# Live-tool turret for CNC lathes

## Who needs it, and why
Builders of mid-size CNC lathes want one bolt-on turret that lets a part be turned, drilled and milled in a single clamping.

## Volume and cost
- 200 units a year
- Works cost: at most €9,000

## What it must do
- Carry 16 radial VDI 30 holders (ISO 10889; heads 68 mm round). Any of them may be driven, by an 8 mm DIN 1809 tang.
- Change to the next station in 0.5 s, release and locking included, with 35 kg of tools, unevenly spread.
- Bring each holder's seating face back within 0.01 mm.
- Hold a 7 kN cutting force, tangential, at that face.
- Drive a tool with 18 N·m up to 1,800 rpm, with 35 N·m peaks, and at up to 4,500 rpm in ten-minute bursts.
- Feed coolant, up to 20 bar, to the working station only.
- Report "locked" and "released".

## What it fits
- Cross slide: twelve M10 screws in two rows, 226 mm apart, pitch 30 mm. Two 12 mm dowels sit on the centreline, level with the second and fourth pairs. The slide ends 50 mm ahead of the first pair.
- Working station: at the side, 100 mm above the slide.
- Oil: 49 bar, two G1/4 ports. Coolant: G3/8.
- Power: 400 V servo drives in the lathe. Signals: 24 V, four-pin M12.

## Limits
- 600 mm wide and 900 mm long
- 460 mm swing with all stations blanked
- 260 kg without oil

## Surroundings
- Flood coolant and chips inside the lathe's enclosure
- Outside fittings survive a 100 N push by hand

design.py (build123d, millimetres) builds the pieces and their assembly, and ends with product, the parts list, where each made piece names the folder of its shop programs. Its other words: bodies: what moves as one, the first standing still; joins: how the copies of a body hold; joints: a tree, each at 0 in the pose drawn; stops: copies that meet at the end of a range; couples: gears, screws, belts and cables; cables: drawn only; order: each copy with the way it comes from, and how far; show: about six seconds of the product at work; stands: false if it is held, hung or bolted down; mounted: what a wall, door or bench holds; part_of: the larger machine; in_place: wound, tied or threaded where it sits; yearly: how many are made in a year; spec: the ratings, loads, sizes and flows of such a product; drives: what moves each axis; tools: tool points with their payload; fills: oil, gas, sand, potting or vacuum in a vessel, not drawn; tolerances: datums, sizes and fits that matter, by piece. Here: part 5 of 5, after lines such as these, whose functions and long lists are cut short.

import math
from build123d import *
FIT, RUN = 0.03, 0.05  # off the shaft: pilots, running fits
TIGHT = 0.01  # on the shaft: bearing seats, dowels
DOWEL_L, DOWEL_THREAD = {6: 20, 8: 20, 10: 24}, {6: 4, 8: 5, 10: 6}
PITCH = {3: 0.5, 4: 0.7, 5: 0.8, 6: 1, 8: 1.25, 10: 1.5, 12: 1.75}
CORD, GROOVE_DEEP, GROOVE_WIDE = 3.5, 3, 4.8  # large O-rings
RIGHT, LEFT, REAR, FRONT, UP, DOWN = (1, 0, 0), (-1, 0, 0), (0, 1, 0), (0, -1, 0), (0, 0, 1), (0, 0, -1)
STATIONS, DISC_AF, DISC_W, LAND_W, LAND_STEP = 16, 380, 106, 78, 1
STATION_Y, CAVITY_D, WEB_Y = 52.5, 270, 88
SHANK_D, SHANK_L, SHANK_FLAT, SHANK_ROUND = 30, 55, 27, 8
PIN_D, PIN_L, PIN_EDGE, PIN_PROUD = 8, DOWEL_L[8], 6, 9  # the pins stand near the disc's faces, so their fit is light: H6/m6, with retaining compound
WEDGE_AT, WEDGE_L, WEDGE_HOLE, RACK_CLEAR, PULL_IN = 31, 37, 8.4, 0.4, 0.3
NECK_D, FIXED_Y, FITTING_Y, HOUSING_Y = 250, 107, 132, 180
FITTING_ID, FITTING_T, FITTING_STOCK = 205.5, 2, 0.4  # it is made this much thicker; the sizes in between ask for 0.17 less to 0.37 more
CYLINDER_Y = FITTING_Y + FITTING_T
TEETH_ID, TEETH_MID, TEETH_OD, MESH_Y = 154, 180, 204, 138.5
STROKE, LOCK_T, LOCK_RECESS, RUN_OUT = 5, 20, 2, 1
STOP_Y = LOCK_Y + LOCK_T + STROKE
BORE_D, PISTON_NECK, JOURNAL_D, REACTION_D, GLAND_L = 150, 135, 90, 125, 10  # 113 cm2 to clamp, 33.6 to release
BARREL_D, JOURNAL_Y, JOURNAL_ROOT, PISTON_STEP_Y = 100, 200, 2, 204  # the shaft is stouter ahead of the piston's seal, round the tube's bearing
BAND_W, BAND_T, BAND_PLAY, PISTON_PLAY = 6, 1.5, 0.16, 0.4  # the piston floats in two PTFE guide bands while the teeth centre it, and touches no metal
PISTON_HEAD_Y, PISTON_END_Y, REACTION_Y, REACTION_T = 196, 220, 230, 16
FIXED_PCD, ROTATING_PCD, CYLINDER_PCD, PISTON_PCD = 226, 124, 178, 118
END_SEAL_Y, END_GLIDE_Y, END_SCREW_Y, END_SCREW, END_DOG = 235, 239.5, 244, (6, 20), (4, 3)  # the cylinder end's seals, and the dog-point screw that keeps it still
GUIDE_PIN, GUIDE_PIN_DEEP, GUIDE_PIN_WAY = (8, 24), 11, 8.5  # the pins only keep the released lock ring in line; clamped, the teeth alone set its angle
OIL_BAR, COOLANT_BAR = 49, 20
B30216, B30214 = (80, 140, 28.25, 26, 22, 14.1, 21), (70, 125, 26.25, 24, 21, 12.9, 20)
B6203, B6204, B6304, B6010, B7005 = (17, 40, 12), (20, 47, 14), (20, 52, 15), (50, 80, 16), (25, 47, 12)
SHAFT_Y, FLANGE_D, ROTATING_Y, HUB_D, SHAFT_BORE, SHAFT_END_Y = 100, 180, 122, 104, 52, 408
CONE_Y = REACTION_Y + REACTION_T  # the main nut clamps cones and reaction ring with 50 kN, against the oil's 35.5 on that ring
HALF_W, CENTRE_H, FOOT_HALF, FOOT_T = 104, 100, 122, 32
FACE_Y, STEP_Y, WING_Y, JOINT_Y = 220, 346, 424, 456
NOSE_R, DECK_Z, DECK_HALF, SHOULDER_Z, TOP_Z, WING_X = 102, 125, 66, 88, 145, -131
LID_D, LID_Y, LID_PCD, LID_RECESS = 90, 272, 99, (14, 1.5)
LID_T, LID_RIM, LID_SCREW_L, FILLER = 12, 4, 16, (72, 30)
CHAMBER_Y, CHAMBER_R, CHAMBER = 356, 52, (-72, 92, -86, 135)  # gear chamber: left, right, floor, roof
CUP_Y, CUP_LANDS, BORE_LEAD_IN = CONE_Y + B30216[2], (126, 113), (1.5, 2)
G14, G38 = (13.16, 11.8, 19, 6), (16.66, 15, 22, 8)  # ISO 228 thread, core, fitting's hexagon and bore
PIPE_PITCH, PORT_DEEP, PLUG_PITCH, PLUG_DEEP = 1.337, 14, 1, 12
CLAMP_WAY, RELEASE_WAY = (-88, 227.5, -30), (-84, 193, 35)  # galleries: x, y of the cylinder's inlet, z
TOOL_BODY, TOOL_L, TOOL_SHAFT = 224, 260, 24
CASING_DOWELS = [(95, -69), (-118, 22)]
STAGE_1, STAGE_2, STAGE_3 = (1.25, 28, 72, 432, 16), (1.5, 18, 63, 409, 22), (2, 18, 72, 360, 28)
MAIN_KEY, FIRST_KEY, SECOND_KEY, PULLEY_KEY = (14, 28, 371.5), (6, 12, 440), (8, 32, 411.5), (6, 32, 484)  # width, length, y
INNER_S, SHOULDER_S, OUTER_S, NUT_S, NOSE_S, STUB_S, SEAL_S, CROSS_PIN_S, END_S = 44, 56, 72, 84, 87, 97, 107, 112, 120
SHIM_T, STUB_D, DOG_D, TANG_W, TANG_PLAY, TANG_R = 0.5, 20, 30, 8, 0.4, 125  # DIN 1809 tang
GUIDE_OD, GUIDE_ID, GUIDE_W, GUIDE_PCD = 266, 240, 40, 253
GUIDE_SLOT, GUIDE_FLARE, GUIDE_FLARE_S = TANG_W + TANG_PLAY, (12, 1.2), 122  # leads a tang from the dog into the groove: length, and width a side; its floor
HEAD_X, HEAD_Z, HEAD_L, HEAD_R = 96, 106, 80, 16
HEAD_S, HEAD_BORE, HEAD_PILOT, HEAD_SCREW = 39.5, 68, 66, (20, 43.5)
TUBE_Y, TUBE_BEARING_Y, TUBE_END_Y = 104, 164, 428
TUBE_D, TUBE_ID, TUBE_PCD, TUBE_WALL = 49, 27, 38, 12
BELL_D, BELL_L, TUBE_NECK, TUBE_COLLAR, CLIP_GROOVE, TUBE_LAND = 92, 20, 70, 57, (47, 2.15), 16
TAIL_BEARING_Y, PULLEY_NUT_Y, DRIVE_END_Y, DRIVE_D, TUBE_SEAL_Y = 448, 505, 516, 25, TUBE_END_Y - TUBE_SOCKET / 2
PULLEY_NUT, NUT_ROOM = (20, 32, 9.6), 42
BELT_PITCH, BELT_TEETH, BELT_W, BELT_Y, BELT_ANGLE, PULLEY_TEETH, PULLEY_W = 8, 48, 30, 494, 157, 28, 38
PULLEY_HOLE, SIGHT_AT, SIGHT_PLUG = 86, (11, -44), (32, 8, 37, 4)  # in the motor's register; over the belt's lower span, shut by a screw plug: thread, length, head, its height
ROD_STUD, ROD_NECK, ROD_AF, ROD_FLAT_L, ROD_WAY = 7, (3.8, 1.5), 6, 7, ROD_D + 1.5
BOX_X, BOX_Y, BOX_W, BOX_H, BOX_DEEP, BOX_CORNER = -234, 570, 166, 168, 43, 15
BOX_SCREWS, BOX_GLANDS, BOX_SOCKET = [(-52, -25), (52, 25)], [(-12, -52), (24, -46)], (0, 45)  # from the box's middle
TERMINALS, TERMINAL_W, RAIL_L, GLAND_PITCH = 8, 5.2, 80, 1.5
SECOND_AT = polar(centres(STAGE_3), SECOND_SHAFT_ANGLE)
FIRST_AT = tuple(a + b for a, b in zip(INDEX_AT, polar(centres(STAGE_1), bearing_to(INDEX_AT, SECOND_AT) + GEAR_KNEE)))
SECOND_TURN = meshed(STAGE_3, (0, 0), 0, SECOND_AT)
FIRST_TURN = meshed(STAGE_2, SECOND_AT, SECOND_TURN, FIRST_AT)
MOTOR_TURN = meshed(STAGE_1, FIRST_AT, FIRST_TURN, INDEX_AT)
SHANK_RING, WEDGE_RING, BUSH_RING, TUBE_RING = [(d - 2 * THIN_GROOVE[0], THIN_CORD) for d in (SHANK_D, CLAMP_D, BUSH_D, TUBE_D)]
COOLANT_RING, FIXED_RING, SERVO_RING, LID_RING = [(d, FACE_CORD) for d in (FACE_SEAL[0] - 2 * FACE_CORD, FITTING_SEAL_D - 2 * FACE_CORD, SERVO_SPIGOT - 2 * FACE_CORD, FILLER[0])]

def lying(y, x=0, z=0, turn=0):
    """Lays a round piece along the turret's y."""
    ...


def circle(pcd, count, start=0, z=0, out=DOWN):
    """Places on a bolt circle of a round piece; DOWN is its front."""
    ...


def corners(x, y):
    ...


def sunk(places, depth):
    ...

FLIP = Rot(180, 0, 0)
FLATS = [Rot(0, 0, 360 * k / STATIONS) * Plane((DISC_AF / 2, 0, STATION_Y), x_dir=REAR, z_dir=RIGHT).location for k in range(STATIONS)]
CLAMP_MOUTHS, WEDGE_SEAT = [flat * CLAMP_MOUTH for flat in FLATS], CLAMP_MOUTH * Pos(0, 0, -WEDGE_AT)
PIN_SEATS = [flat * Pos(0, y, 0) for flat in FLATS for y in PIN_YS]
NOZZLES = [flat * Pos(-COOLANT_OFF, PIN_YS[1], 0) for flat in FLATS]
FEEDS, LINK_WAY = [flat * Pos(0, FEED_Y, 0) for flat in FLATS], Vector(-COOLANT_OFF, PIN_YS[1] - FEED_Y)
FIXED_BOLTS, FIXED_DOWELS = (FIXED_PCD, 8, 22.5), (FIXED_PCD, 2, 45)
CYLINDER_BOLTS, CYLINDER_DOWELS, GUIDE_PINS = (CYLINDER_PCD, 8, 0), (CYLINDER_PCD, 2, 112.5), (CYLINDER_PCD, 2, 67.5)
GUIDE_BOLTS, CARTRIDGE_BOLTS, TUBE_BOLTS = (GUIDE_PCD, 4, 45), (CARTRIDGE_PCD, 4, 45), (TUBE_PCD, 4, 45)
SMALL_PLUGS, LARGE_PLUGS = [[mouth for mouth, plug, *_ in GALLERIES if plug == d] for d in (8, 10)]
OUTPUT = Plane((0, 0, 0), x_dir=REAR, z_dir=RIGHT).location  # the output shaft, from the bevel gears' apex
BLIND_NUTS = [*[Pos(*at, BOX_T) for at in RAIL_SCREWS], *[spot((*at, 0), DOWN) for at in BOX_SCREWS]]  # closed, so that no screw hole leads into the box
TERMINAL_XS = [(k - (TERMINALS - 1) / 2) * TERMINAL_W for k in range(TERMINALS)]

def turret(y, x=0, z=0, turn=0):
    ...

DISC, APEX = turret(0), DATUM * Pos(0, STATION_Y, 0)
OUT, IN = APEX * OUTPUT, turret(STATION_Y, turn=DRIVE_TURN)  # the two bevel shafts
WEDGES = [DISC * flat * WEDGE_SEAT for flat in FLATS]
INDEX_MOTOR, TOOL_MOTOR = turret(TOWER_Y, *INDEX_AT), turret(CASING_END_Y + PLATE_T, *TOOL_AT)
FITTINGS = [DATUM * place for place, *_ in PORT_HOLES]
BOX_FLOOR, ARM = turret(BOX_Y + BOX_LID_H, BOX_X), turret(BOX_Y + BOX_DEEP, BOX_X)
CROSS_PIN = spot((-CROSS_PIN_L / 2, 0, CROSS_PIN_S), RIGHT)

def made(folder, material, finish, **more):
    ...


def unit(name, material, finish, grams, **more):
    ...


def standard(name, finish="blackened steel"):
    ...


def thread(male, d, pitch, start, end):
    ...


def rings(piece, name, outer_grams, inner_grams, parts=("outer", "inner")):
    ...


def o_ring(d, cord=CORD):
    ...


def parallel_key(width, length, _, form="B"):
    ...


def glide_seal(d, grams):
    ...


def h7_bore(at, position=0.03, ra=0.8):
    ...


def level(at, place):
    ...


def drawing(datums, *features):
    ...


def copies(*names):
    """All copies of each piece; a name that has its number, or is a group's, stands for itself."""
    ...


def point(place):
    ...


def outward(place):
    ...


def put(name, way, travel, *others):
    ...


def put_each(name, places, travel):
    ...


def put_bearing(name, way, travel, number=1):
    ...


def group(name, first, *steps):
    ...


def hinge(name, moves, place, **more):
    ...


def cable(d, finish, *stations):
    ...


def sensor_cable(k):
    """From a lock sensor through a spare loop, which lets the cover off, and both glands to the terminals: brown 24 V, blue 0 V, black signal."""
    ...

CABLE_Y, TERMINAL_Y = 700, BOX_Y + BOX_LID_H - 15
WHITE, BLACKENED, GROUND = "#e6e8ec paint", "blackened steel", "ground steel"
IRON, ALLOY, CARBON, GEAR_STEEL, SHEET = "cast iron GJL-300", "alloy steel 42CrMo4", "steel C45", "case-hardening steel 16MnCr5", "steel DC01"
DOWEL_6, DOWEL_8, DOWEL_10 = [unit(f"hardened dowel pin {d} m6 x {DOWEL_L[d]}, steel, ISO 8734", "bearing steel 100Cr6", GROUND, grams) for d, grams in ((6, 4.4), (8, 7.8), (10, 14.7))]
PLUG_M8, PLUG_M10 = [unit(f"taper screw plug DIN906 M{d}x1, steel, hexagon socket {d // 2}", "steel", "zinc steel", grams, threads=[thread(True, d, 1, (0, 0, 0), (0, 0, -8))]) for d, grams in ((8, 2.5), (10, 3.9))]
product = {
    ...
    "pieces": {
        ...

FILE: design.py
        "Lock piston": made("lock_piston", ALLOY, GROUND),
        "Reaction ring": made("reaction_ring", ALLOY, GROUND),
        "Cylinder end": made("cylinder_end", CARBON, "steel"),
        "Main spacer": made("main_spacer", CARBON, GROUND),
        "Coolant bush": made("coolant_bush", "phosphor bronze", "bronze"),
        "Main gear": made("main_gear", GEAR_STEEL, GROUND),
        "Second pinion shaft": made("second_pinion_shaft", GEAR_STEEL, GROUND),
        "Second wheel": made("second_wheel", GEAR_STEEL, GROUND),
        "Wheel spacer": made("wheel_spacer", CARBON, "steel"),
        "First pinion shaft": made("first_pinion_shaft", GEAR_STEEL, GROUND),
        "First wheel": made("first_wheel", GEAR_STEEL, GROUND),
        "Motor pinion": made("motor_pinion", GEAR_STEEL, GROUND),
        "Bevel head": made("bevel_head", "ductile iron GJS-600", "cast iron"),
        **{name: made(folder, GEAR_STEEL, GROUND, threads=[thread(True, B7005[0], 1.5, (0, 0, STUB_S), (0, 0, NUT_S + 2))])
           for name, folder in (("Bevel shaft", "bevel_shaft"), ("Input bevel shaft", "input_bevel_shaft"))},
        "Bevel spacer": made("bevel_spacer", CARBON, GROUND),
        "Seal cap": made("seal_cap", CARBON, BLACKENED),
        "Drive dog": made("drive_dog", GEAR_STEEL, GROUND),
        "Guide ring": made("guide_ring", ALLOY, "steel"),
        "Input cartridge": made("input_cartridge", CARBON, "steel"),
        "Support tube": made("support_tube", ALLOY, "steel"),
        "Drive shaft": made("drive_shaft", ALLOY, GROUND, threads=[thread(True, B6304[0], 1, *[(0, 0, y - STATION_Y - STUB_S) for y in (DRIVE_END_Y, PULLEY_NUT_Y + 1)])]),
        "Tension block": made("tension_block", CARBON, BLACKENED),
        "Motor plate": made("motor_plate", "mild steel S235", WHITE),
        "Signal rod": made("signal_rod", CARBON, GROUND, threads=[thread(True, 5, PITCH[5], (0, 0, -ROD_NECK[1]), (0, 0, -ROD_STUD))]),
        "Switch flag": made("switch_flag", "free-cutting steel 11SMnPb30", "zinc steel"),
        "Switch bracket": made("switch_bracket", SHEET, "zinc steel"),
        "Box arm": made("box_arm", "structural steel S355", WHITE),
        "Box base": made("box_base", "mild steel S235", "black paint"),
        "Box lid": made("box_lid", "aluminium A356", "black paint"),

        **{f"{motor} motor {part}": unit(name, material, finish, grams) for motor, name, masses in (
            ("Index", "AC servo motor 130 flange, 1 kW, 2000 to 3000 rpm, 4.8 N m, 400 V, with absolute encoder, spring-applied brake (4.8 N m or more), shaft seal and sockets", (7110, 390)),
            ("Tool", "AC servo motor 130 flange, 4.5 kW, 2000 to 5000 rpm, 21.5 N m, 400 V, with encoder and sockets", (13550, 950)),
        ) for part, material, finish, grams in zip(("case", "shaft"), ("aluminium and steel", "steel"), ("black paint", GROUND), masses)},
        # Rollers and balls are drawn as part of the ring that they stay with
        **rings("Front bearing", "taper roller bearing 30216, 80 x 140 x 28.25", 528, 1072, ("cup", "cone")),
        **rings("Rear bearing", "taper roller bearing 30214, 70 x 125 x 26.25", 412, 838, ("cup", "cone")),
        **rings("Bevel bearing", "angular contact bearing 7005, 25 x 47 x 12, 15 deg, P4", 35, 43),
        **rings("First roller bearing", "cylindrical roller bearing NJ203 C3, 17 x 40 x 12, 17.2 kN", 54, 16),
        **rings("Second roller bearing", "cylindrical roller bearing NJ204 C3, 20 x 47 x 14, 25.1 kN", 84, 28),
        **rings("First bearing", "deep groove ball bearing 6203 sealed, 17 x 40 x 12, 9.95 kN", 32, 33),
        **rings("Second bearing", "deep groove ball bearing 6204 sealed, 20 x 47 x 14, 13.5 kN", 53, 53),
        **rings("Tail bearing", "deep groove ball bearing 6304 sealed, 20 x 52 x 15, 16.8 kN", 72, 72),
        **rings("Tube bearing", "deep groove ball bearing 6010 sealed, 50 x 80 x 16, 22.9 kN", 125, 135),
        "Main nut": unit("precision lock nut M70 x 2, 92 x 18, radial screws", ALLOY, BLACKENED, 372, threads=[thread(False, 70, 2, (0, 0, 0), (0, 0, 18))]),
        "Bevel nut": unit("precision lock nut M25 x 1.5, 38 x 12, radial screws", ALLOY, BLACKENED, 57, threads=[thread(False, 25, 1.5, (0, 0, 0), (0, 0, 12))]),
        "Main seal": unit("rotary shaft seal 180 x 200 x 13, type A, nbr, stainless spring", "rubber", "black rubber", 110),
        "Wiper seal": unit("V-ring seal V-250L, nbr", "rubber", "black rubber", 24),
        "Piston inner seal": glide_seal(JOURNAL_D, 10),
        "Reaction outer seal": glide_seal(REACTION_D, 13.5),
        **{name: unit(f"guide band {BAND_W} x {BAND_T}, bronze-filled PTFE tape, cut for a {seat}", "PTFE", "#6b5138 plastic", grams, flexible=True)
           for name, seat, grams in (("Neck guide band", f"rod of {PISTON_NECK}", 11.5), ("Piston guide band", f"bore of {BORE_D}", 12.5))},
        "Oil seal": unit("rotary shaft seal 50 x 72 x 8, type A, nbr", "rubber", "black rubber", 36),
        "Dog seal": unit("rotary shaft seal 30 x 47 x 7, type A, fkm", "rubber", "black rubber", 15.8),
        "Rod seal": unit("rod lip seal 8 x 14 x 4, nbr", "rubber", "black rubber", 0.6),
        "Head end cap": unit("bore end cap seal 68 x 8, nbr on a steel shell", "rubber", "black rubber", 30),
        "Top cover seal": o_ring(*LID_RING),
        "Front cover seal": o_ring(CAVITY_D - 2 * GROOVE_DEEP),
        **dict.fromkeys(["Cylinder ring seal", "Piston outer seal", "Cylinder end seal"], o_ring(BORE_D - 2 * GROOVE_DEEP)),
        "Piston neck seal": o_ring(PISTON_NECK - 1),
        "Reaction inner seal": o_ring(B30216[0] - 1),
        "Coolant seal": o_ring(*COOLANT_RING),
        "Bush seal": o_ring(*BUSH_RING),
        "Shank seal": o_ring(*SHANK_RING),
        "Wedge seal": o_ring(*WEDGE_RING),
        "Fixed ring seal": o_ring(*FIXED_RING),
        "Tube seal": o_ring(*TUBE_RING),
        "Spigot seal": o_ring(*SERVO_RING),
        "Casing seal": unit("O-ring 255 x 2, nbr, laid in a shaped groove", "rubber", "black rubber", 3.2),
        "Nose seal": unit("O-ring 200 x 2, nbr, laid in a shaped groove", "rubber", "black rubber", 2.5),
        "Plate seal": unit("O-ring 152 x 2, nbr, laid in a shaped groove", "rubber", "black rubber", 1.9),
        "Rear cover seal": unit("O-ring 175 x 2, nbr, laid in a shaped groove", "rubber", "black rubber", 2.2),
        "Box seal": unit("O-ring 235 x 2, nbr, laid in a shaped groove", "rubber", "black rubber", 2.9),
        "Breather": unit("breather plug M10 x 1, brass with a sintered bronze filter", "brass", "brass", 12, threads=[thread(True, 10, PLUG_PITCH, (0, 0, 0), (0, 0, -8))]),
        "Grease nipple": unit("grease nipple M6, DIN 71412 A, straight", "steel", "zinc steel", 3.1, threads=[thread(True, 6, PITCH[6], (0, 0, 0), (0, 0, -5.5))]),
        "Wedge washer": unit("shim ring DIN988 10 x 16 x 1, steel", "steel", "steel", 0.9),
        "Wedge circlip": unit("bore circlip DIN 472 16 x 1, groove 16.8 x 1.1", "spring steel", BLACKENED, 0.6, flexible=True),
        "Bush spring": unit("compression spring 1.2 x 13 x 18, stainless, 3.7 N/mm", "stainless steel 304", "steel", 1.7),
        "Main key": parallel_key(*MAIN_KEY),
        "Second key": parallel_key(*SECOND_KEY),
        "First key": parallel_key(*FIRST_KEY),
        "Pulley key": parallel_key(*PULLEY_KEY, "A"),
        "Bevel shim": unit("shim ring DIN988 25 x 35 x 0.5, steel", "steel", "steel", 1.8),
        "First shim": unit("shim ring DIN988 17 x 24 x 2, steel", "steel", "steel", 3.5),
        "Tube circlip": unit("external circlip DIN471 50 x 2", "spring steel", BLACKENED, 10, flexible=True),
        "Belt": unit("timing belt round-tooth 8 mm, 30 wide, endless, 384 long, 48 teeth", "rubber", "black rubber", 66, flexible=True),
        "Shaft pulley": unit("timing pulley HTD 8M, 28 teeth, for 30 belt, flanged, bore 20 keyed", CARBON, BLACKENED, 960),
        "Motor pulley": unit("timing pulley HTD 8M, 28 teeth, for 30 belt, plain, bore 24 keyed", CARBON, BLACKENED, 950,
                             threads=[thread(False, 5, PITCH[5], (-20, 0, PULLEY_W / 2 + 5), (-TOOL_SHAFT / 2, 0, PULLEY_W / 2 + 5))]),
        "Pulley lock nut": unit("self-locking slotted nut GUK M20 x 1, 32 x 9.6, nylon insert", "steel", "zinc steel", 28, threads=[thread(False, PULLEY_NUT[0], 1, (0, 0, 0), (0, 0, PULLEY_NUT[2]))]),
        "Plate washer": standard("ISO7089 M8", "zinc steel"),
        **{name: unit(f"hardened pull dowel pin {d} m6 x {DOWEL_L[d]}, steel, ISO 8735", "bearing steel 100Cr6", GROUND, grams)
           for name, d, grams in (("Cartridge dowel", 6, 3.6), ("Head dowel", 6, 3.6), ("Station pin", PIN_D, 6.2), ("Disc dowel", 10, 12))},
        "Tube dowel": DOWEL_6,
        **dict.fromkeys(["Rotating ring dowel", "Casing dowel"], DOWEL_8),
        "Guide pin": unit(f"hardened dowel pin {GUIDE_PIN[0]} m6 x {GUIDE_PIN[1]}, steel, ISO 8734", "bearing steel 100Cr6", GROUND, 9.4),
        **dict.fromkeys(["Fixed ring dowel", "Cylinder ring dowel"], DOWEL_10),
        "Cross pin": standard("ISO2338 6x28", "steel"),
        **dict.fromkeys(["Small gallery plug", "Cylinder ring plug"], PLUG_M8),
        "Large gallery plug": PLUG_M10,
        "Oil fitting": unit("straight hydraulic adapter G1/4 male with nbr seal to 9/16-18 flare", "steel", "zinc steel", 42, threads=[thread(True, G14[0], PIPE_PITCH, (0, 0, 0), (0, 0, -12))]),
        "Coolant fitting": unit("straight hydraulic adapter G3/8 male with nbr seal to 9/16-18 flare", "steel", "zinc steel", 52, threads=[thread(True, G38[0], PIPE_PITCH, (0, 0, 0), (0, 0, -12))]),
        "Fitting cap": unit("push-on protective cap for 9/16 thread", "LDPE", "#e6b422 plastic", 2),
        "Socket cap": unit("push-on protective cap 28 for a round connector", "LDPE", "#d8281e plastic", 4),
        "Lock sensor": unit("inductive sensor M8, flush, 1.5 mm, PNP 24 V", "brass", "nickel", 12, threads=[thread(True, 8, 1, (0, 0, 0), (0, 0, -35))]),
        "Sensor nut": standard("ISO4035 M8x1", "nickel"),
        **dict.fromkeys(["Cover gland", "Box gland"], standard("GLAND M12", "black plastic")),
        "Signal socket": unit("circular connector M12 A male, 4 pins, panel, front mount, 250 V, 4 A", "brass", "nickel", 22,
                              threads=[thread(True, 16, 1.5, (0, 0, 0), (0, 0, -10)), thread(True, 12, 1, (0, 0, 16), (0, 0, 6))]),
        "Signal cap": unit("protective screw cap for an M12 connector", "PA66", "black plastic", 1, threads=[thread(False, 12, 1, (0, 0, 0), (0, 0, 9))]),
        "Terminal rail": unit("mounting rail 15 x 5.5, EN 60715, 80 long", "steel", "zinc steel", 15),
        "Terminal": unit("miniature rail terminal 2.5 mm2 24 A, for 15 rail", "PA6-GF30 V0", "grey plastic", 5),
        "End clip": unit("end stop clip for 15 rail, screw clamp", "PA6-GF30 V0", "grey plastic", 2.6),
        "Blind nut": unit("blind self-clinching nut M4, closed end, hole 5.4, 11.2 long", "steel", "zinc steel", 1.5, threads=[thread(False, 4, PITCH[4], (0, 0, -1.4), (0, 0, 5.7))]),
        "Hole plug": unit("sealing hole plug 18 mm, flat head 24, nbr", "rubber", "#8c919c plastic", 2.3),
        "Sight plug": unit("screw plug M32 x 1.5 with nbr sealing ring, flat head 37, IP68", "PA66", "black plastic", 8,
                           threads=[thread(True, SIGHT_PLUG[0], GLAND_PITCH, (0, 0, 0), (0, 0, -SIGHT_PLUG[1]))]),
        **{name: standard(size) for size, names in {
            "ISO4762 M10x30": ["Fixed ring screw", "Casing screw"], "ISO4762 M10x25": ["Disc screw"],
            "ISO4762 M8x80": ["Head screw"], "ISO4762 M8x55": ["Wedge screw"], "ISO4762 M8x25": ["Index motor screw", "Plate screw"],
            "ISO4762 M8x20": ["Tool motor screw", "Rotating ring screw"],
            "ISO4762 M6x40": ["Rear cover screw"], "ISO4762 M6x20": ["Guide ring screw", "Tube screw"], "ISO4762 M6x16": ["Cartridge screw"],
            "ISO4762 M5x25": ["Seal cap screw"], "ISO4762 M5x20": ["Block screw", "Lid screw", "Lock ring screw"],
            "ISO4762 M5x12": ["Bracket screw"], "ISO7380 M4x12": ["Box screw"],
            "ISO10642 M5x20": ["Front cover screw"], "ISO7380 M8x16": ["Arm screw"], "ISO7380 M4x10": ["Rail screw"],
            "ISO4026 M8x8": ["Coolant plug"], "ISO4026 M6x20": ["Tension screw"], "ISO4026 M5x6": ["Pinion set screw", "Pulley set screw", "Flag set screw"],
        }.items() for name in names},
        "Top cover screw": unit("ultra-low-head socket screw M6 x 16, head 12 x 1.5, hexagon socket 3", "steel", "zinc steel", 4, threads=[thread(True, 6, PITCH[6], (0, 0, 0), (0, 0, -LID_SCREW_L))]),
        "Cylinder ring screw": unit("low-head socket screw DIN7984 M10 x 25, class 010.9, hexagon socket 7", "steel", BLACKENED, 21, threads=[thread(True, 10, PITCH[10], (0, 0, 0), (0, 0, -25))]),
        "Cylinder end screw": unit("dog-point set screw ISO 4028 M6 x 20, hexagon socket 3", "steel", BLACKENED, 3, threads=[thread(True, 6, PITCH[6], (0, 0, 0), (0, 0, END_DOG[1] - END_SCREW[1]))]),
        "Number ring screw": standard("ISO7380 M3x10", "zinc steel"),
        "Earth screw": standard("ISO4762 M5x10", "zinc steel"),
    },
    "bodies": {
        "frame": ["Housing-1"],
        "disc": copies("Tool disc", "Station plug", "Shank seal", "Clamp wedge", "Wedge seal", "Wedge screw", "Wedge washer", "Wedge circlip", "Station pin", "Coolant pin", "Coolant plug",
                       "Disc screw", "Disc dowel", "Front cover", "Front cover seal", "Front cover screw", "Number ring", "Number ring screw", "Main shaft", "Rotating ring",
                       "Rotating ring screw", "Rotating ring dowel", "Reaction ring", "Reaction inner seal", "Front bearing cone", "Main spacer", "Rear bearing cone",
                       "Main gear", "Main key", "Main nut", "Oil seal", "Tube bearing outer"),
        "piston": copies("Lock piston", "Piston outer seal", "Piston guide band", "Piston inner seal", "Lock ring", "Lock ring screw", "Guide pin", "Signal rod", "Switch flag", "Flag set screw"),
        "second shaft": copies("Second pinion shaft", "Second wheel", "Second key", "Wheel spacer", "Second roller bearing inner", "Second bearing inner"),
        "first shaft": copies("First pinion shaft", "First wheel", "First key", "First shim", "First roller bearing inner", "First bearing inner"),
        "index rotor": copies("Index motor shaft", "Motor pinion", "Pinion set screw"),
        "dog": copies("Drive dog", "Bevel shaft-1", "Bevel shim-1", "Bevel bearing inner-1", "Bevel bearing inner-2", "Bevel spacer-1", "Bevel nut-1", "Cross pin-1"),
        "drive shaft": copies("Drive shaft", "Input bevel shaft", "Bevel shim-2", "Bevel bearing inner-3", "Bevel bearing inner-4", "Bevel spacer-2", "Bevel nut-2", "Cross pin-2",
                              "Tail bearing inner", "Pulley key", "Shaft pulley", "Pulley lock nut"),
        "tool rotor": copies("Tool motor shaft", "Motor pulley", "Pulley set screw"),
    },
    # Screws, set screws, gallery plugs and the signal rod's stud go in with thread lock, which also seals them; the wedge screws are greased
    # The station pins, and the dowels whose holes are reamed through both pieces, are pressed in with retaining compound
    # Lip seals, the V-ring and push-on caps are drawn at their fitted size, and the blind nuts are clinched into the base
    "joins": [
        *[[copy, seat, "press"] for seat, names in {
            "Housing-1": ["Cylinder ring dowel", "Casing dowel", "First roller bearing outer", "Second roller bearing outer"], "Cylinder ring-1": ["Fixed ring dowel", "Rod seal-2"],
            "Rear casing-1": ["Rod seal-1"], "Fixed ring-1": ["Main seal", "Wiper seal"], "Lock ring-1": ["Guide pin"], "Tool disc-1": ["Station pin", "Coolant pin"],
            "Input cartridge-1": ["Head dowel"], "Support tube-1": ["Cartridge dowel", "Tube dowel"],
            "Main shaft-1": ["Disc dowel", "Rotating ring dowel", "Front bearing cone", "Rear bearing cone", "Oil seal"],
            "First pinion shaft-1": ["First roller bearing inner", "First bearing inner", "First wheel"],
            "Second pinion shaft-1": ["Second roller bearing inner", "Second bearing inner", "Second wheel"],
            "Bevel head-1": ["Head end cap"], "Seal cap-1": ["Dog seal"], "Drive dog-1": ["Cross pin-1"], "Drive shaft-1": ["Cross pin-2", "Tail bearing inner"],
            "Bevel shaft-1": ["Bevel bearing inner-1", "Bevel bearing inner-2"], "Input bevel shaft-1": ["Bevel bearing inner-3", "Bevel bearing inner-4"],
            "Oil fitting-1": ["Fitting cap-1"], "Oil fitting-2": ["Fitting cap-2"], "Coolant fitting-1": ["Fitting cap-3"],
            "Index motor case-1": ["Socket cap-1"], "Tool motor case-1": ["Socket cap-2"], "Box base-1": ["Blind nut"],
        }.items() for copy in copies(*names)],
        *[[copy, "Terminal rail-1", "clamp"] for copy in copies("End clip")],
        ["Hole plug-1", "Rear cover-1", "snap"],
    ],
    "joints": [
        {"name": "lock", "type": "slide", "on": "frame", "moves": "piston", "at": point(turret(PISTON_HEAD_Y)), "axis": list(REAR), "range": [0, STROKE]},
        hinge("index", "disc", turret(CONE_Y), after={"lock": STROKE}),  # with live tools, the control first lines the dog's slot up with the guide ring
        hinge("second shaft", "second shaft", turret(CHAMBER_Y, *SECOND_AT)),
        hinge("first shaft", "first shaft", turret(CHAMBER_Y, *FIRST_AT)),
        hinge("index rotor", "index rotor", INDEX_MOTOR),
        hinge("tool", "dog", OUT * Pos(0, 0, SHOULDER_S)),
        hinge("drive shaft", "drive shaft", IN * Pos(0, 0, SHOULDER_S)),
        hinge("tool rotor", "tool rotor", TOOL_MOTOR),
    ],
    "stops": [
        {"joint": "lock", "at": 0, "between": ["Lock ring-1", "Fixed ring-1"]},
        {"joint": "lock", "at": STROKE, "between": ["Lock ring-1", "Cylinder ring-1"]},
    ],
    "couples": [
        {"follows": "second shaft", "drive": "index", "ratio": -STAGE_3[2] / STAGE_3[1], "between": ["Second pinion shaft-1", "Main gear-1"]},
        {"follows": "first shaft", "drive": "second shaft", "ratio": -STAGE_2[2] / STAGE_2[1], "between": ["First pinion shaft-1", "Second wheel-1"]},
        {"follows": "index rotor", "drive": "first shaft", "ratio": -STAGE_1[2] / STAGE_1[1], "between": ["Motor pinion-1", "First wheel-1"]},
        {"follows": "drive shaft", "drive": "tool", "ratio": -1, "between": ["Input bevel shaft-1", "Bevel shaft-1"]},
        {"follows": "tool rotor", "drive": "drive shaft", "between": ["Motor pulley-1", "Shaft pulley-1"], "belt": "Belt-1"},
    ],
    "drives": [
        {"joint": "index", "by": ["Index motor case-1", "Index motor shaft-1"], "rated": 160, "peak": 480, "speed": 500, "brake": True},
        {"joint": "lock", "by": ["Housing-1", "Lock piston-1"], "rated": 55400, "peak": 55400, "speed": 50, "brake": False},  # to clamp; it releases with 16500
        {"joint": "tool", "by": ["Tool motor case-1", "Tool motor shaft-1"], "rated": 20, "peak": 40, "speed": 30000, "brake": False},
    ],
    "tools": [{"on": "Tool disc-1", "at": point(DISC * FLATS[0]), "payload_kg": 40}],
    "fills": [{"in": "Housing-1", "of": "mineral oil", "litres": 2.1}],  # to the level plug; the coupling and the gear shafts' rollers are greased, and the bevel head packed with high-speed gear grease
    "tolerances": {
        "Housing": drawing([(0, JOINT_Y, TOP_Z - 5), (B30216[1] / 2, CUP_Y - 15, 0), (HALF_W / 2, LID_Y, -CENTRE_H)],
                           h7_bore((0, CONE_Y, 0), ra=0.4), h7_bore((0, CUP_Y - 15, 0)), h7_bore((0, CHAMBER_Y - 5, 0)),
                           *[h7_bore((x, CHAMBER_Y - 5, z)) | {"size": "JS7"} for x, z in (FIRST_AT, SECOND_AT)],  # drawn at the middle of N7
                           *[h7_bore((x, JOINT_Y - 5, z), 0.04) for x, z in CASING_DOWELS],
                           level((0, HOUSING_Y, NOSE_R - 2), 0.03), level((0, CUP_Y, CUP_LANDS[0] / 2 + 3), 0.03)),
        "Rear casing": drawing([(HALF_W - 5, JOINT_Y, 0), *[(x, JOINT_Y + 5, z) for x, z in CASING_DOWELS]],
                               *[h7_bore((x, JOINT_Y + 2, z)) for x, z in (*CASING_DOWELS, FIRST_AT, SECOND_AT, (0, 0))], h7_bore((0, TUBE_END_Y - 5, 0)),
                               level((0, TUBE_END_Y, TUBE_PCD / 2), 0.03)),
        "Tool disc": drawing([(0, NECK_D / 2, DISC_W), (0, 0, WEB_Y + 5)], *[h7_bore(point(place), 0.04) | {"size": "H6"} for place in sunk(FLATS, SHANK_ROUND)],  # ISO 10889
                             *[h7_bore(point(place), 0.1) for place in sunk(CLAMP_MOUTHS, WEDGE_AT)], *[{"at": point(place), "size": "H6"} for place in sunk(PIN_SEATS, 5)]),
        # The pitch planes of the fixed and the rotating ring lie within 0.02 from their seats, measured over a master ring
        "Fixed ring": drawing([(0, FIXED_PCD / 2, FITTING_Y - FIXED_Y), (0, (TEETH_OD - FIT) / 2, CYLINDER_Y - FIXED_Y)], *[h7_bore(point(place), 0.02) for place in circle(*FIXED_DOWELS, 5)]),
        "Fitting ring": drawing([(0, FIXED_PCD / 2, 0)], level((0, FIXED_PCD / 2, FITTING_T), 0.01)),
        "Cylinder ring": drawing([(0, FIXED_PCD / 2, 0), (0, TEETH_OD / 2, 5)], *[h7_bore(point(place)) for place in circle(*FIXED_DOWELS, 5)],
                                 *[h7_bore(point(place), 0.05) for place in circle(*GUIDE_PINS, STOP_Y - CYLINDER_Y + 5)], level((0, FIXED_PCD / 2, HOUSING_Y - CYLINDER_Y), 0.02)),
        "Lock ring": drawing([(0, CYLINDER_PCD / 2, LOCK_T), (0, PISTON_NECK / 2, LOCK_T - 1)], *[h7_bore(point(place), 0.05) for place in circle(*GUIDE_PINS, LOCK_T - 5)]),
        "Main shaft": drawing([(0, JOURNAL_D / 2 - 3, REACTION_Y - SHAFT_Y), (0, (B30216[0] + TIGHT) / 2, CONE_Y - SHAFT_Y)],
                              *[level((0, FLANGE_D / 2 - 5, y - SHAFT_Y), 0.03) for y in (DISC_W, ROTATING_Y)]),
        "Reaction ring": drawing([(0, BARREL_D / 2, 0)], level((0, BARREL_D / 2, REACTION_T), 0.02)),
        "Bevel head": drawing([(HEAD_X / 2 - 5, HEAD_S, 0), (0, HEAD_S - 2, 0)], *[h7_bore((s + 5, 0, 0)) for s in (INNER_S, OUTER_S)],
                              *[level(point(lying(-GUIDE_W / 2) * place), 0.03) for place in circle(GUIDE_ID, *GUIDE_BOLTS[1:])]),
        "Guide ring": drawing([(0, GUIDE_PCD / 2, 0)], *[level((0, TANG_R + 4, (GUIDE_W + side * GUIDE_SLOT) / 2), 0.02) for side in (-1, 1)]),
        "Support tube": drawing([(0, BELL_D / 2 - 5, 0), (0, 0, 5)], level((0, TUBE_PCD / 2, TUBE_END_Y - TUBE_Y), 0.05)),
        # These dowel holes are finished through both pieces: the tube's on the bench, the others from the front, once the disc is clocked to centre height and the dog to its station
        "together": [["Main shaft", "Tool disc"], ["Support tube", "Input cartridge"], ["Input cartridge", "Bevel head"]],
    },
    # 400 V three-phase from the lathe's two servo drives: index motor 3 A, tool motor 11 A; power, earth, encoder and brake lines end at the motors' own sockets; the index motor's brake takes 24 V from its drive.
    # 24 V, 0.5 A from the lathe's control: signal socket, four wires to the terminals, a three-core cable to each lock sensor (inputs "locked" and "released").
    # Signal socket, M12 A-coded (IEC 61076-2-101): 1 brown 24 V, 2 white "released", 3 blue 0 V, 4 black "locked".
    # The lock valve, the fuses, the main contactor, the stop button and the door interlock belong to the lathe.
    "cables": [
        *sensor_cable(0), *sensor_cable(1),
        *[cable(1.2, f"{colour} plastic", ((BOX_X + TERMINAL_XS[n], TERMINAL_Y, -10), DOWN), ((BOX_X + x, BOX_Y + BOX_DEEP - 14, z - BOX_SOCKET[1]), REAR))
          for (n, colour), (x, z) in zip(((6, "white"), (4, "brown"), (3, "black"), (5, "blue")), corners(1.8, 1.8))],
    ],
    "order": [
        {"put": ["Housing-1"]},
        *put_each("Small gallery plug", SMALL_PLUGS, 30), *put_each("Large gallery plug", LARGE_PLUGS, 50),
        put("Front bearing cup", FRONT, 110, "Front bearing cone"),
        group("cylinder end", ["Cylinder end"], put("Cylinder end seal", FRONT, 20, "Reaction outer seal"), put("Reaction ring", REAR, 30), put("Reaction inner seal", FRONT, 20)),
        put("@cylinder end", FRONT, 80), put("Cylinder end screw", DOWN, 40),
        group("piston", ["Lock piston"], put("Piston outer seal", REAR, 30, "Piston inner seal", "Piston guide band")), put("@piston", FRONT, 60),
        group("cylinder ring", ["Cylinder ring"], put("Cylinder ring plug-1", RIGHT, 20), put("Cylinder ring plug-2", DOWN, 20),
              put("Piston neck seal", REAR, 30, "Cylinder ring seal", "Nose seal", "Coolant seal-2", "Rod seal-2"), put("Neck guide band", REAR, 30)),
        put("Cylinder ring dowel", FRONT, 50), put("@cylinder ring", FRONT, 60), put("Cylinder ring screw", FRONT, 70),
        group("lock ring", ["Lock ring"], put("Guide pin", REAR, 20)), put("@lock ring", FRONT, 50), put("Lock ring screw", FRONT, 40),
        group("main shaft", ["Main shaft"], put("Rotating ring dowel", REAR, 310), put("Rotating ring", REAR, 300), put("Rotating ring screw", REAR, 310), put("Oil seal", FRONT, 110)),
        put("@main shaft", FRONT, 320), put("Main spacer", REAR, 200), put("Rear bearing cup", REAR, 140, "Rear bearing cone"),
        *[{"put": [f"Main key-{k + 1}"], "path": [[side * 10, 0, 0], [0, 110, 0]]} for k, side in enumerate((1, -1))],
        put("Second roller bearing outer", REAR, 125), put("First roller bearing outer", REAR, 125), put("Main gear", REAR, 110), put("Main nut", REAR, 80),
        put("Fixed ring dowel", FRONT, 50, "Coolant seal-1", "Fixed ring seal-1"), put("Fitting ring", FRONT, 50),
        group("fixed ring", ["Fixed ring"], put("Fixed ring seal-2", REAR, 20, "Coolant seal-3")),
        put("@fixed ring", FRONT, 50), put("Fixed ring screw", FRONT, 55), put("Main seal", FRONT, 30, "Wiper seal"),

        # The gear shafts' front bearings come apart: their inner rings are pressed on at the bench, pass the main gear with the shafts, and slide into the rollers by hand
        group("second shaft", ["Second pinion shaft"], put("Second key", outward(lying(0, turn=SECOND_TURN) * OUTPUT), 25), put("Second wheel", REAR, 90),
              put("Second roller bearing inner", FRONT, 25), put("Wheel spacer", REAR, 45)),
        put("@second shaft", REAR, 125),
        group("first shaft", ["First pinion shaft"], put("First key", outward(lying(0, turn=FIRST_TURN) * OUTPUT), 25), put("First wheel", REAR, 45),
              put("First roller bearing inner", FRONT, 25), put("First shim", REAR, 25), put_bearing("First bearing", REAR, 25)),
        {"put": ["@first shaft"], "path": [[0, 30, 0], [-3, 0, 0], [0, 100, 0]]},  # its ring's rib steps round the second wheel
        put_bearing("Second bearing", REAR, 25),  # it overlaps the first wheel, so it comes last: a screw in the shaft's end draws it on by its inner ring
        group("rear casing", ["Rear casing"], put("Casing seal", FRONT, 45), put("Breather", REAR, 60, "Spigot seal-1")),
        put("Casing dowel", REAR, 25), put("@rear casing", REAR, 60), put("Casing screw", REAR, 90),

        group("input gear", ["Input bevel shaft"], put("Bevel shim-2", REAR, 90), put_bearing("Bevel bearing", REAR, 90, 3), put("Bevel spacer-2", REAR, 80), put("Input cartridge", REAR, 100),
              put_bearing("Bevel bearing", REAR, 60, 4), put("Bevel nut-2", REAR, 50), put("Drive shaft", REAR, 35), put("Cross pin-2", outward(IN * CROSS_PIN), 80)),
        group("support tube", ["Support tube"], put_bearing("Tube bearing", REAR, 280), put("Tube circlip", REAR, 260), put("Tube seal", REAR, 15)),
        put("@support tube", FRONT, 430), put("Tube dowel", REAR, 110), put("Tube screw", REAR, 110),
        group("coolant bush", ["Coolant bush"], put("Bush seal", REAR, 15)), put("Bush spring", FRONT, 70), put("@coolant bush", FRONT, 60),
        put("Tool disc", FRONT, 60), put("Disc screw", FRONT, 130), put("Disc dowel", FRONT, 130),

        put("@input gear", FRONT, 530), put("Cartridge screw", FRONT, 125), put("Cartridge dowel", FRONT, 120), put_bearing("Tail bearing", REAR, 80),
        group("output gear", ["Bevel shaft-1"], put("Bevel shim-1", RIGHT, 90), put_bearing("Bevel bearing", RIGHT, 90), put("Bevel spacer-1", RIGHT, 80)),
        group("bevel head", ["Bevel head"], put("@output gear", LEFT, 240), put_bearing("Bevel bearing", RIGHT, 60, 2), put("Bevel nut-1", RIGHT, 50), put("Head end cap", LEFT, 80),
              put("Seal cap", RIGHT, 50), put("Seal cap screw", RIGHT, 55), put("Dog seal", RIGHT, 30), {"put": ["Guide ring-1"], "path": [[5, 0, 0], [0, 70, 0]]},
              put("Guide ring screw", FRONT, 40), put("Drive dog", RIGHT, 50), put("Cross pin-1", FRONT, 70), put("Grease nipple", FRONT, 15)),
        put("@bevel head", FRONT, 110), put("Head screw", FRONT, 115), put("Head dowel", FRONT, 110),  # the drive shaft, still without its belt, turns as the spiral teeth roll into mesh
        group("front cover", ["Front cover"], put("Front cover seal", REAR, 15), put("Number ring", FRONT, 10), put("Number ring screw", FRONT, 15)),
        put("@front cover", FRONT, 20), put("Front cover screw", FRONT, 30),
        *put_each("Station pin", [DISC * seat for seat in PIN_SEATS], 25), *put_each("Coolant pin", [DISC * seat for seat in FEEDS], 25),
        *put_each("Coolant plug", [DISC * seat for seat in NOZZLES], 25),
        *[group(f"plug-{k}", [f"Station plug-{k}"], put(f"Shank seal-{k}", outward(DISC * flat * FLIP), 60)) for k, flat in enumerate(FLATS, 1)],
        *[group(f"wedge-{k}", [f"Clamp wedge-{k}"], *[put(f"Wedge {part}-{k}", outward(place), 70) for part in ("seal", "screw", "washer", "circlip")]) for k, place in enumerate(WEDGES, 1)],
        *put_each("@plug", [DISC * flat for flat in FLATS], 70), *put_each("@wedge", WEDGES, 110),

        {"put": ["Pulley key-1"], "path": [[8 * part for part in outward(IN * OUTPUT)], [0, 60, 0]]},
        group("belt", ["Shaft pulley"], {"put": ["Belt-1"], "in_place": "wound"}), put("@belt", REAR, 65), put("Pulley lock nut", REAR, 25),  # looped over the flanges on the bench
        put("Plate seal", REAR, 20), put("Motor plate", REAR, 20), put("Plate washer", REAR, 20, "Spigot seal-2"), put("Plate screw", REAR, 40),
        put("Tension block", REAR, 30), put("Block screw", REAR, 40), put("Tension screw", RIGHT, 90),
        group("tool motor", ["Tool motor case", "Tool motor shaft"], put("Motor pulley", FRONT, 60), put("Pulley set screw", [-part for part in outward(IN * OUTPUT)], 80)),
        put("@tool motor", REAR, 70), put("Tool motor screw", REAR, 280), put("Sight plug", REAR, 280),  # the loop is first laid open through the plate's register
        group("index motor", ["Index motor case", "Index motor shaft"], put("Motor pinion", FRONT, 50), put("Pinion set screw", outward(lying(0, turn=MOTOR_TURN + 180) * OUTPUT), 100),
              put("Socket cap-1", LEFT, 20)),
        put("@index motor", REAR, 370), put("Index motor screw", REAR, 330), put("Socket cap-2", UP, 360),
        put("Signal rod", REAR, 650), put("Rod seal-1", REAR, 290), put("Switch bracket", REAR, 290), put("Bracket screw", REAR, 290), put("Switch flag", REAR, 260),
        put("Flag set screw", RIGHT, 140), *[put(f"Sensor nut-{k}", RIGHT, 140) for k in (1, 3)], put("Lock sensor", UP, 240), put("Sensor nut-2", UP, 230, "Sensor nut-4"),
        group("rear cover", ["Rear cover"], put("Rear cover seal", FRONT, 15), put("Cover gland", REAR, 15), put("Hole plug", UP, 15), put("Earth screw", RIGHT, 15)),
        put("@rear cover", REAR, 290), put("Rear cover screw", REAR, 300),
        group("box lid", ["Box lid"], put("Box seal", REAR, 15)),
        group("terminal box", ["Box base"], *put_each("Blind nut", [BOX_FLOOR * place for place in BLIND_NUTS], 15), put("Box arm", REAR, 130), put("Box screw", REAR, 50),
              put("Terminal rail", FRONT, 130), put("Rail screw", FRONT, 130), put("Box gland", REAR, 50, "Signal socket"), put("Signal cap", REAR, 40),
              *[{"put": [copy], "path": [[RAIL_L - k * TERMINAL_W, 0, 0], [0, -130, 0]]} for k, copy in enumerate(copies("End clip-1", "Terminal", "End clip-2"))],
              put("@box lid", FRONT, 130), put("Lid screw", REAR, 60)),
        put("@terminal box", LEFT, 80), put("Arm screw", LEFT, 200),
        group("top cover", ["Top cover"], put("Top cover seal", DOWN, 15)), put("@top cover", UP, 100), put("Top cover screw", UP, 100),
        put("Oil fitting", LEFT, 240, "Coolant fitting"), put("Fitting cap", LEFT, 220),
    ],
    "show": [
        {"move": {"lock": STROKE}, "seconds": 0.4}, {"move": {"index": 90}, "seconds": 1.3}, {"move": {"lock": 0}, "seconds": 0.4},
        {"move": {"tool": 1080}, "seconds": 1.2, "steady": True},
        {"move": {"lock": STROKE}, "seconds": 0.4}, {"move": {"index": 270}, "seconds": 2}, {"move": {"lock": 0}, "seconds": 0.4},
    ],
    "spec": {
        "size": [522, 803, 410],
        "grams": 232000,
        "volts": 400,
        "watts": 5500,
        "mates": [
            ["Tool disc-1", "VDI 30 turret", point(DISC * FLATS[0]), list(RIGHT)],
            ["Motor pinion-1", "servo 130 input", point(INDEX_MOTOR), list(REAR)],
            ["Signal socket-1", "M12 male"],
            *[["Housing-1", f"{size} port", point(place), list(LEFT)] for size, place in zip(("G1/4", "G1/4", "G3/8"), FITTINGS)],
        ],
        "work": [
            {"drive": "lock", "by": "fluid", "out": "lock", "travel": STROKE, "newtons": 42500, "rated": 55400},
            {"drive": "index", "by": "motor", "out": "index", "travel": 360, "newtons": 80000, "rated": 160000},
            {"drive": "tool", "by": "motor", "out": "tool", "travel": 360, "newtons": 20000, "rated": 21500},
        ],
        "loads": [{"joint": "tool", "newton_metres": 40}, {"in": "Housing-1", "bar": OIL_BAR}, {"on": "Tool disc-1", "newtons": 9700, "way": list(DOWN), "at": point(DISC * FLATS[0])}],
        "flows": [
            *[{"of": "hydraulic oil", "bar": OIL_BAR, "in": point(place), "out": point(turret(way[1], 0, BORE_D / 2 - 3)), "bore": 4} for place, way in zip(FITTINGS, (CLAMP_WAY, RELEASE_WAY))],
            {"of": "coolant", "bar": COOLANT_BAR, "in": point(FITTINGS[2]), "out": point(DISC * FEEDS[0] * Pos(0, 0, -1)), "bore": 5},
        ],
    },
}
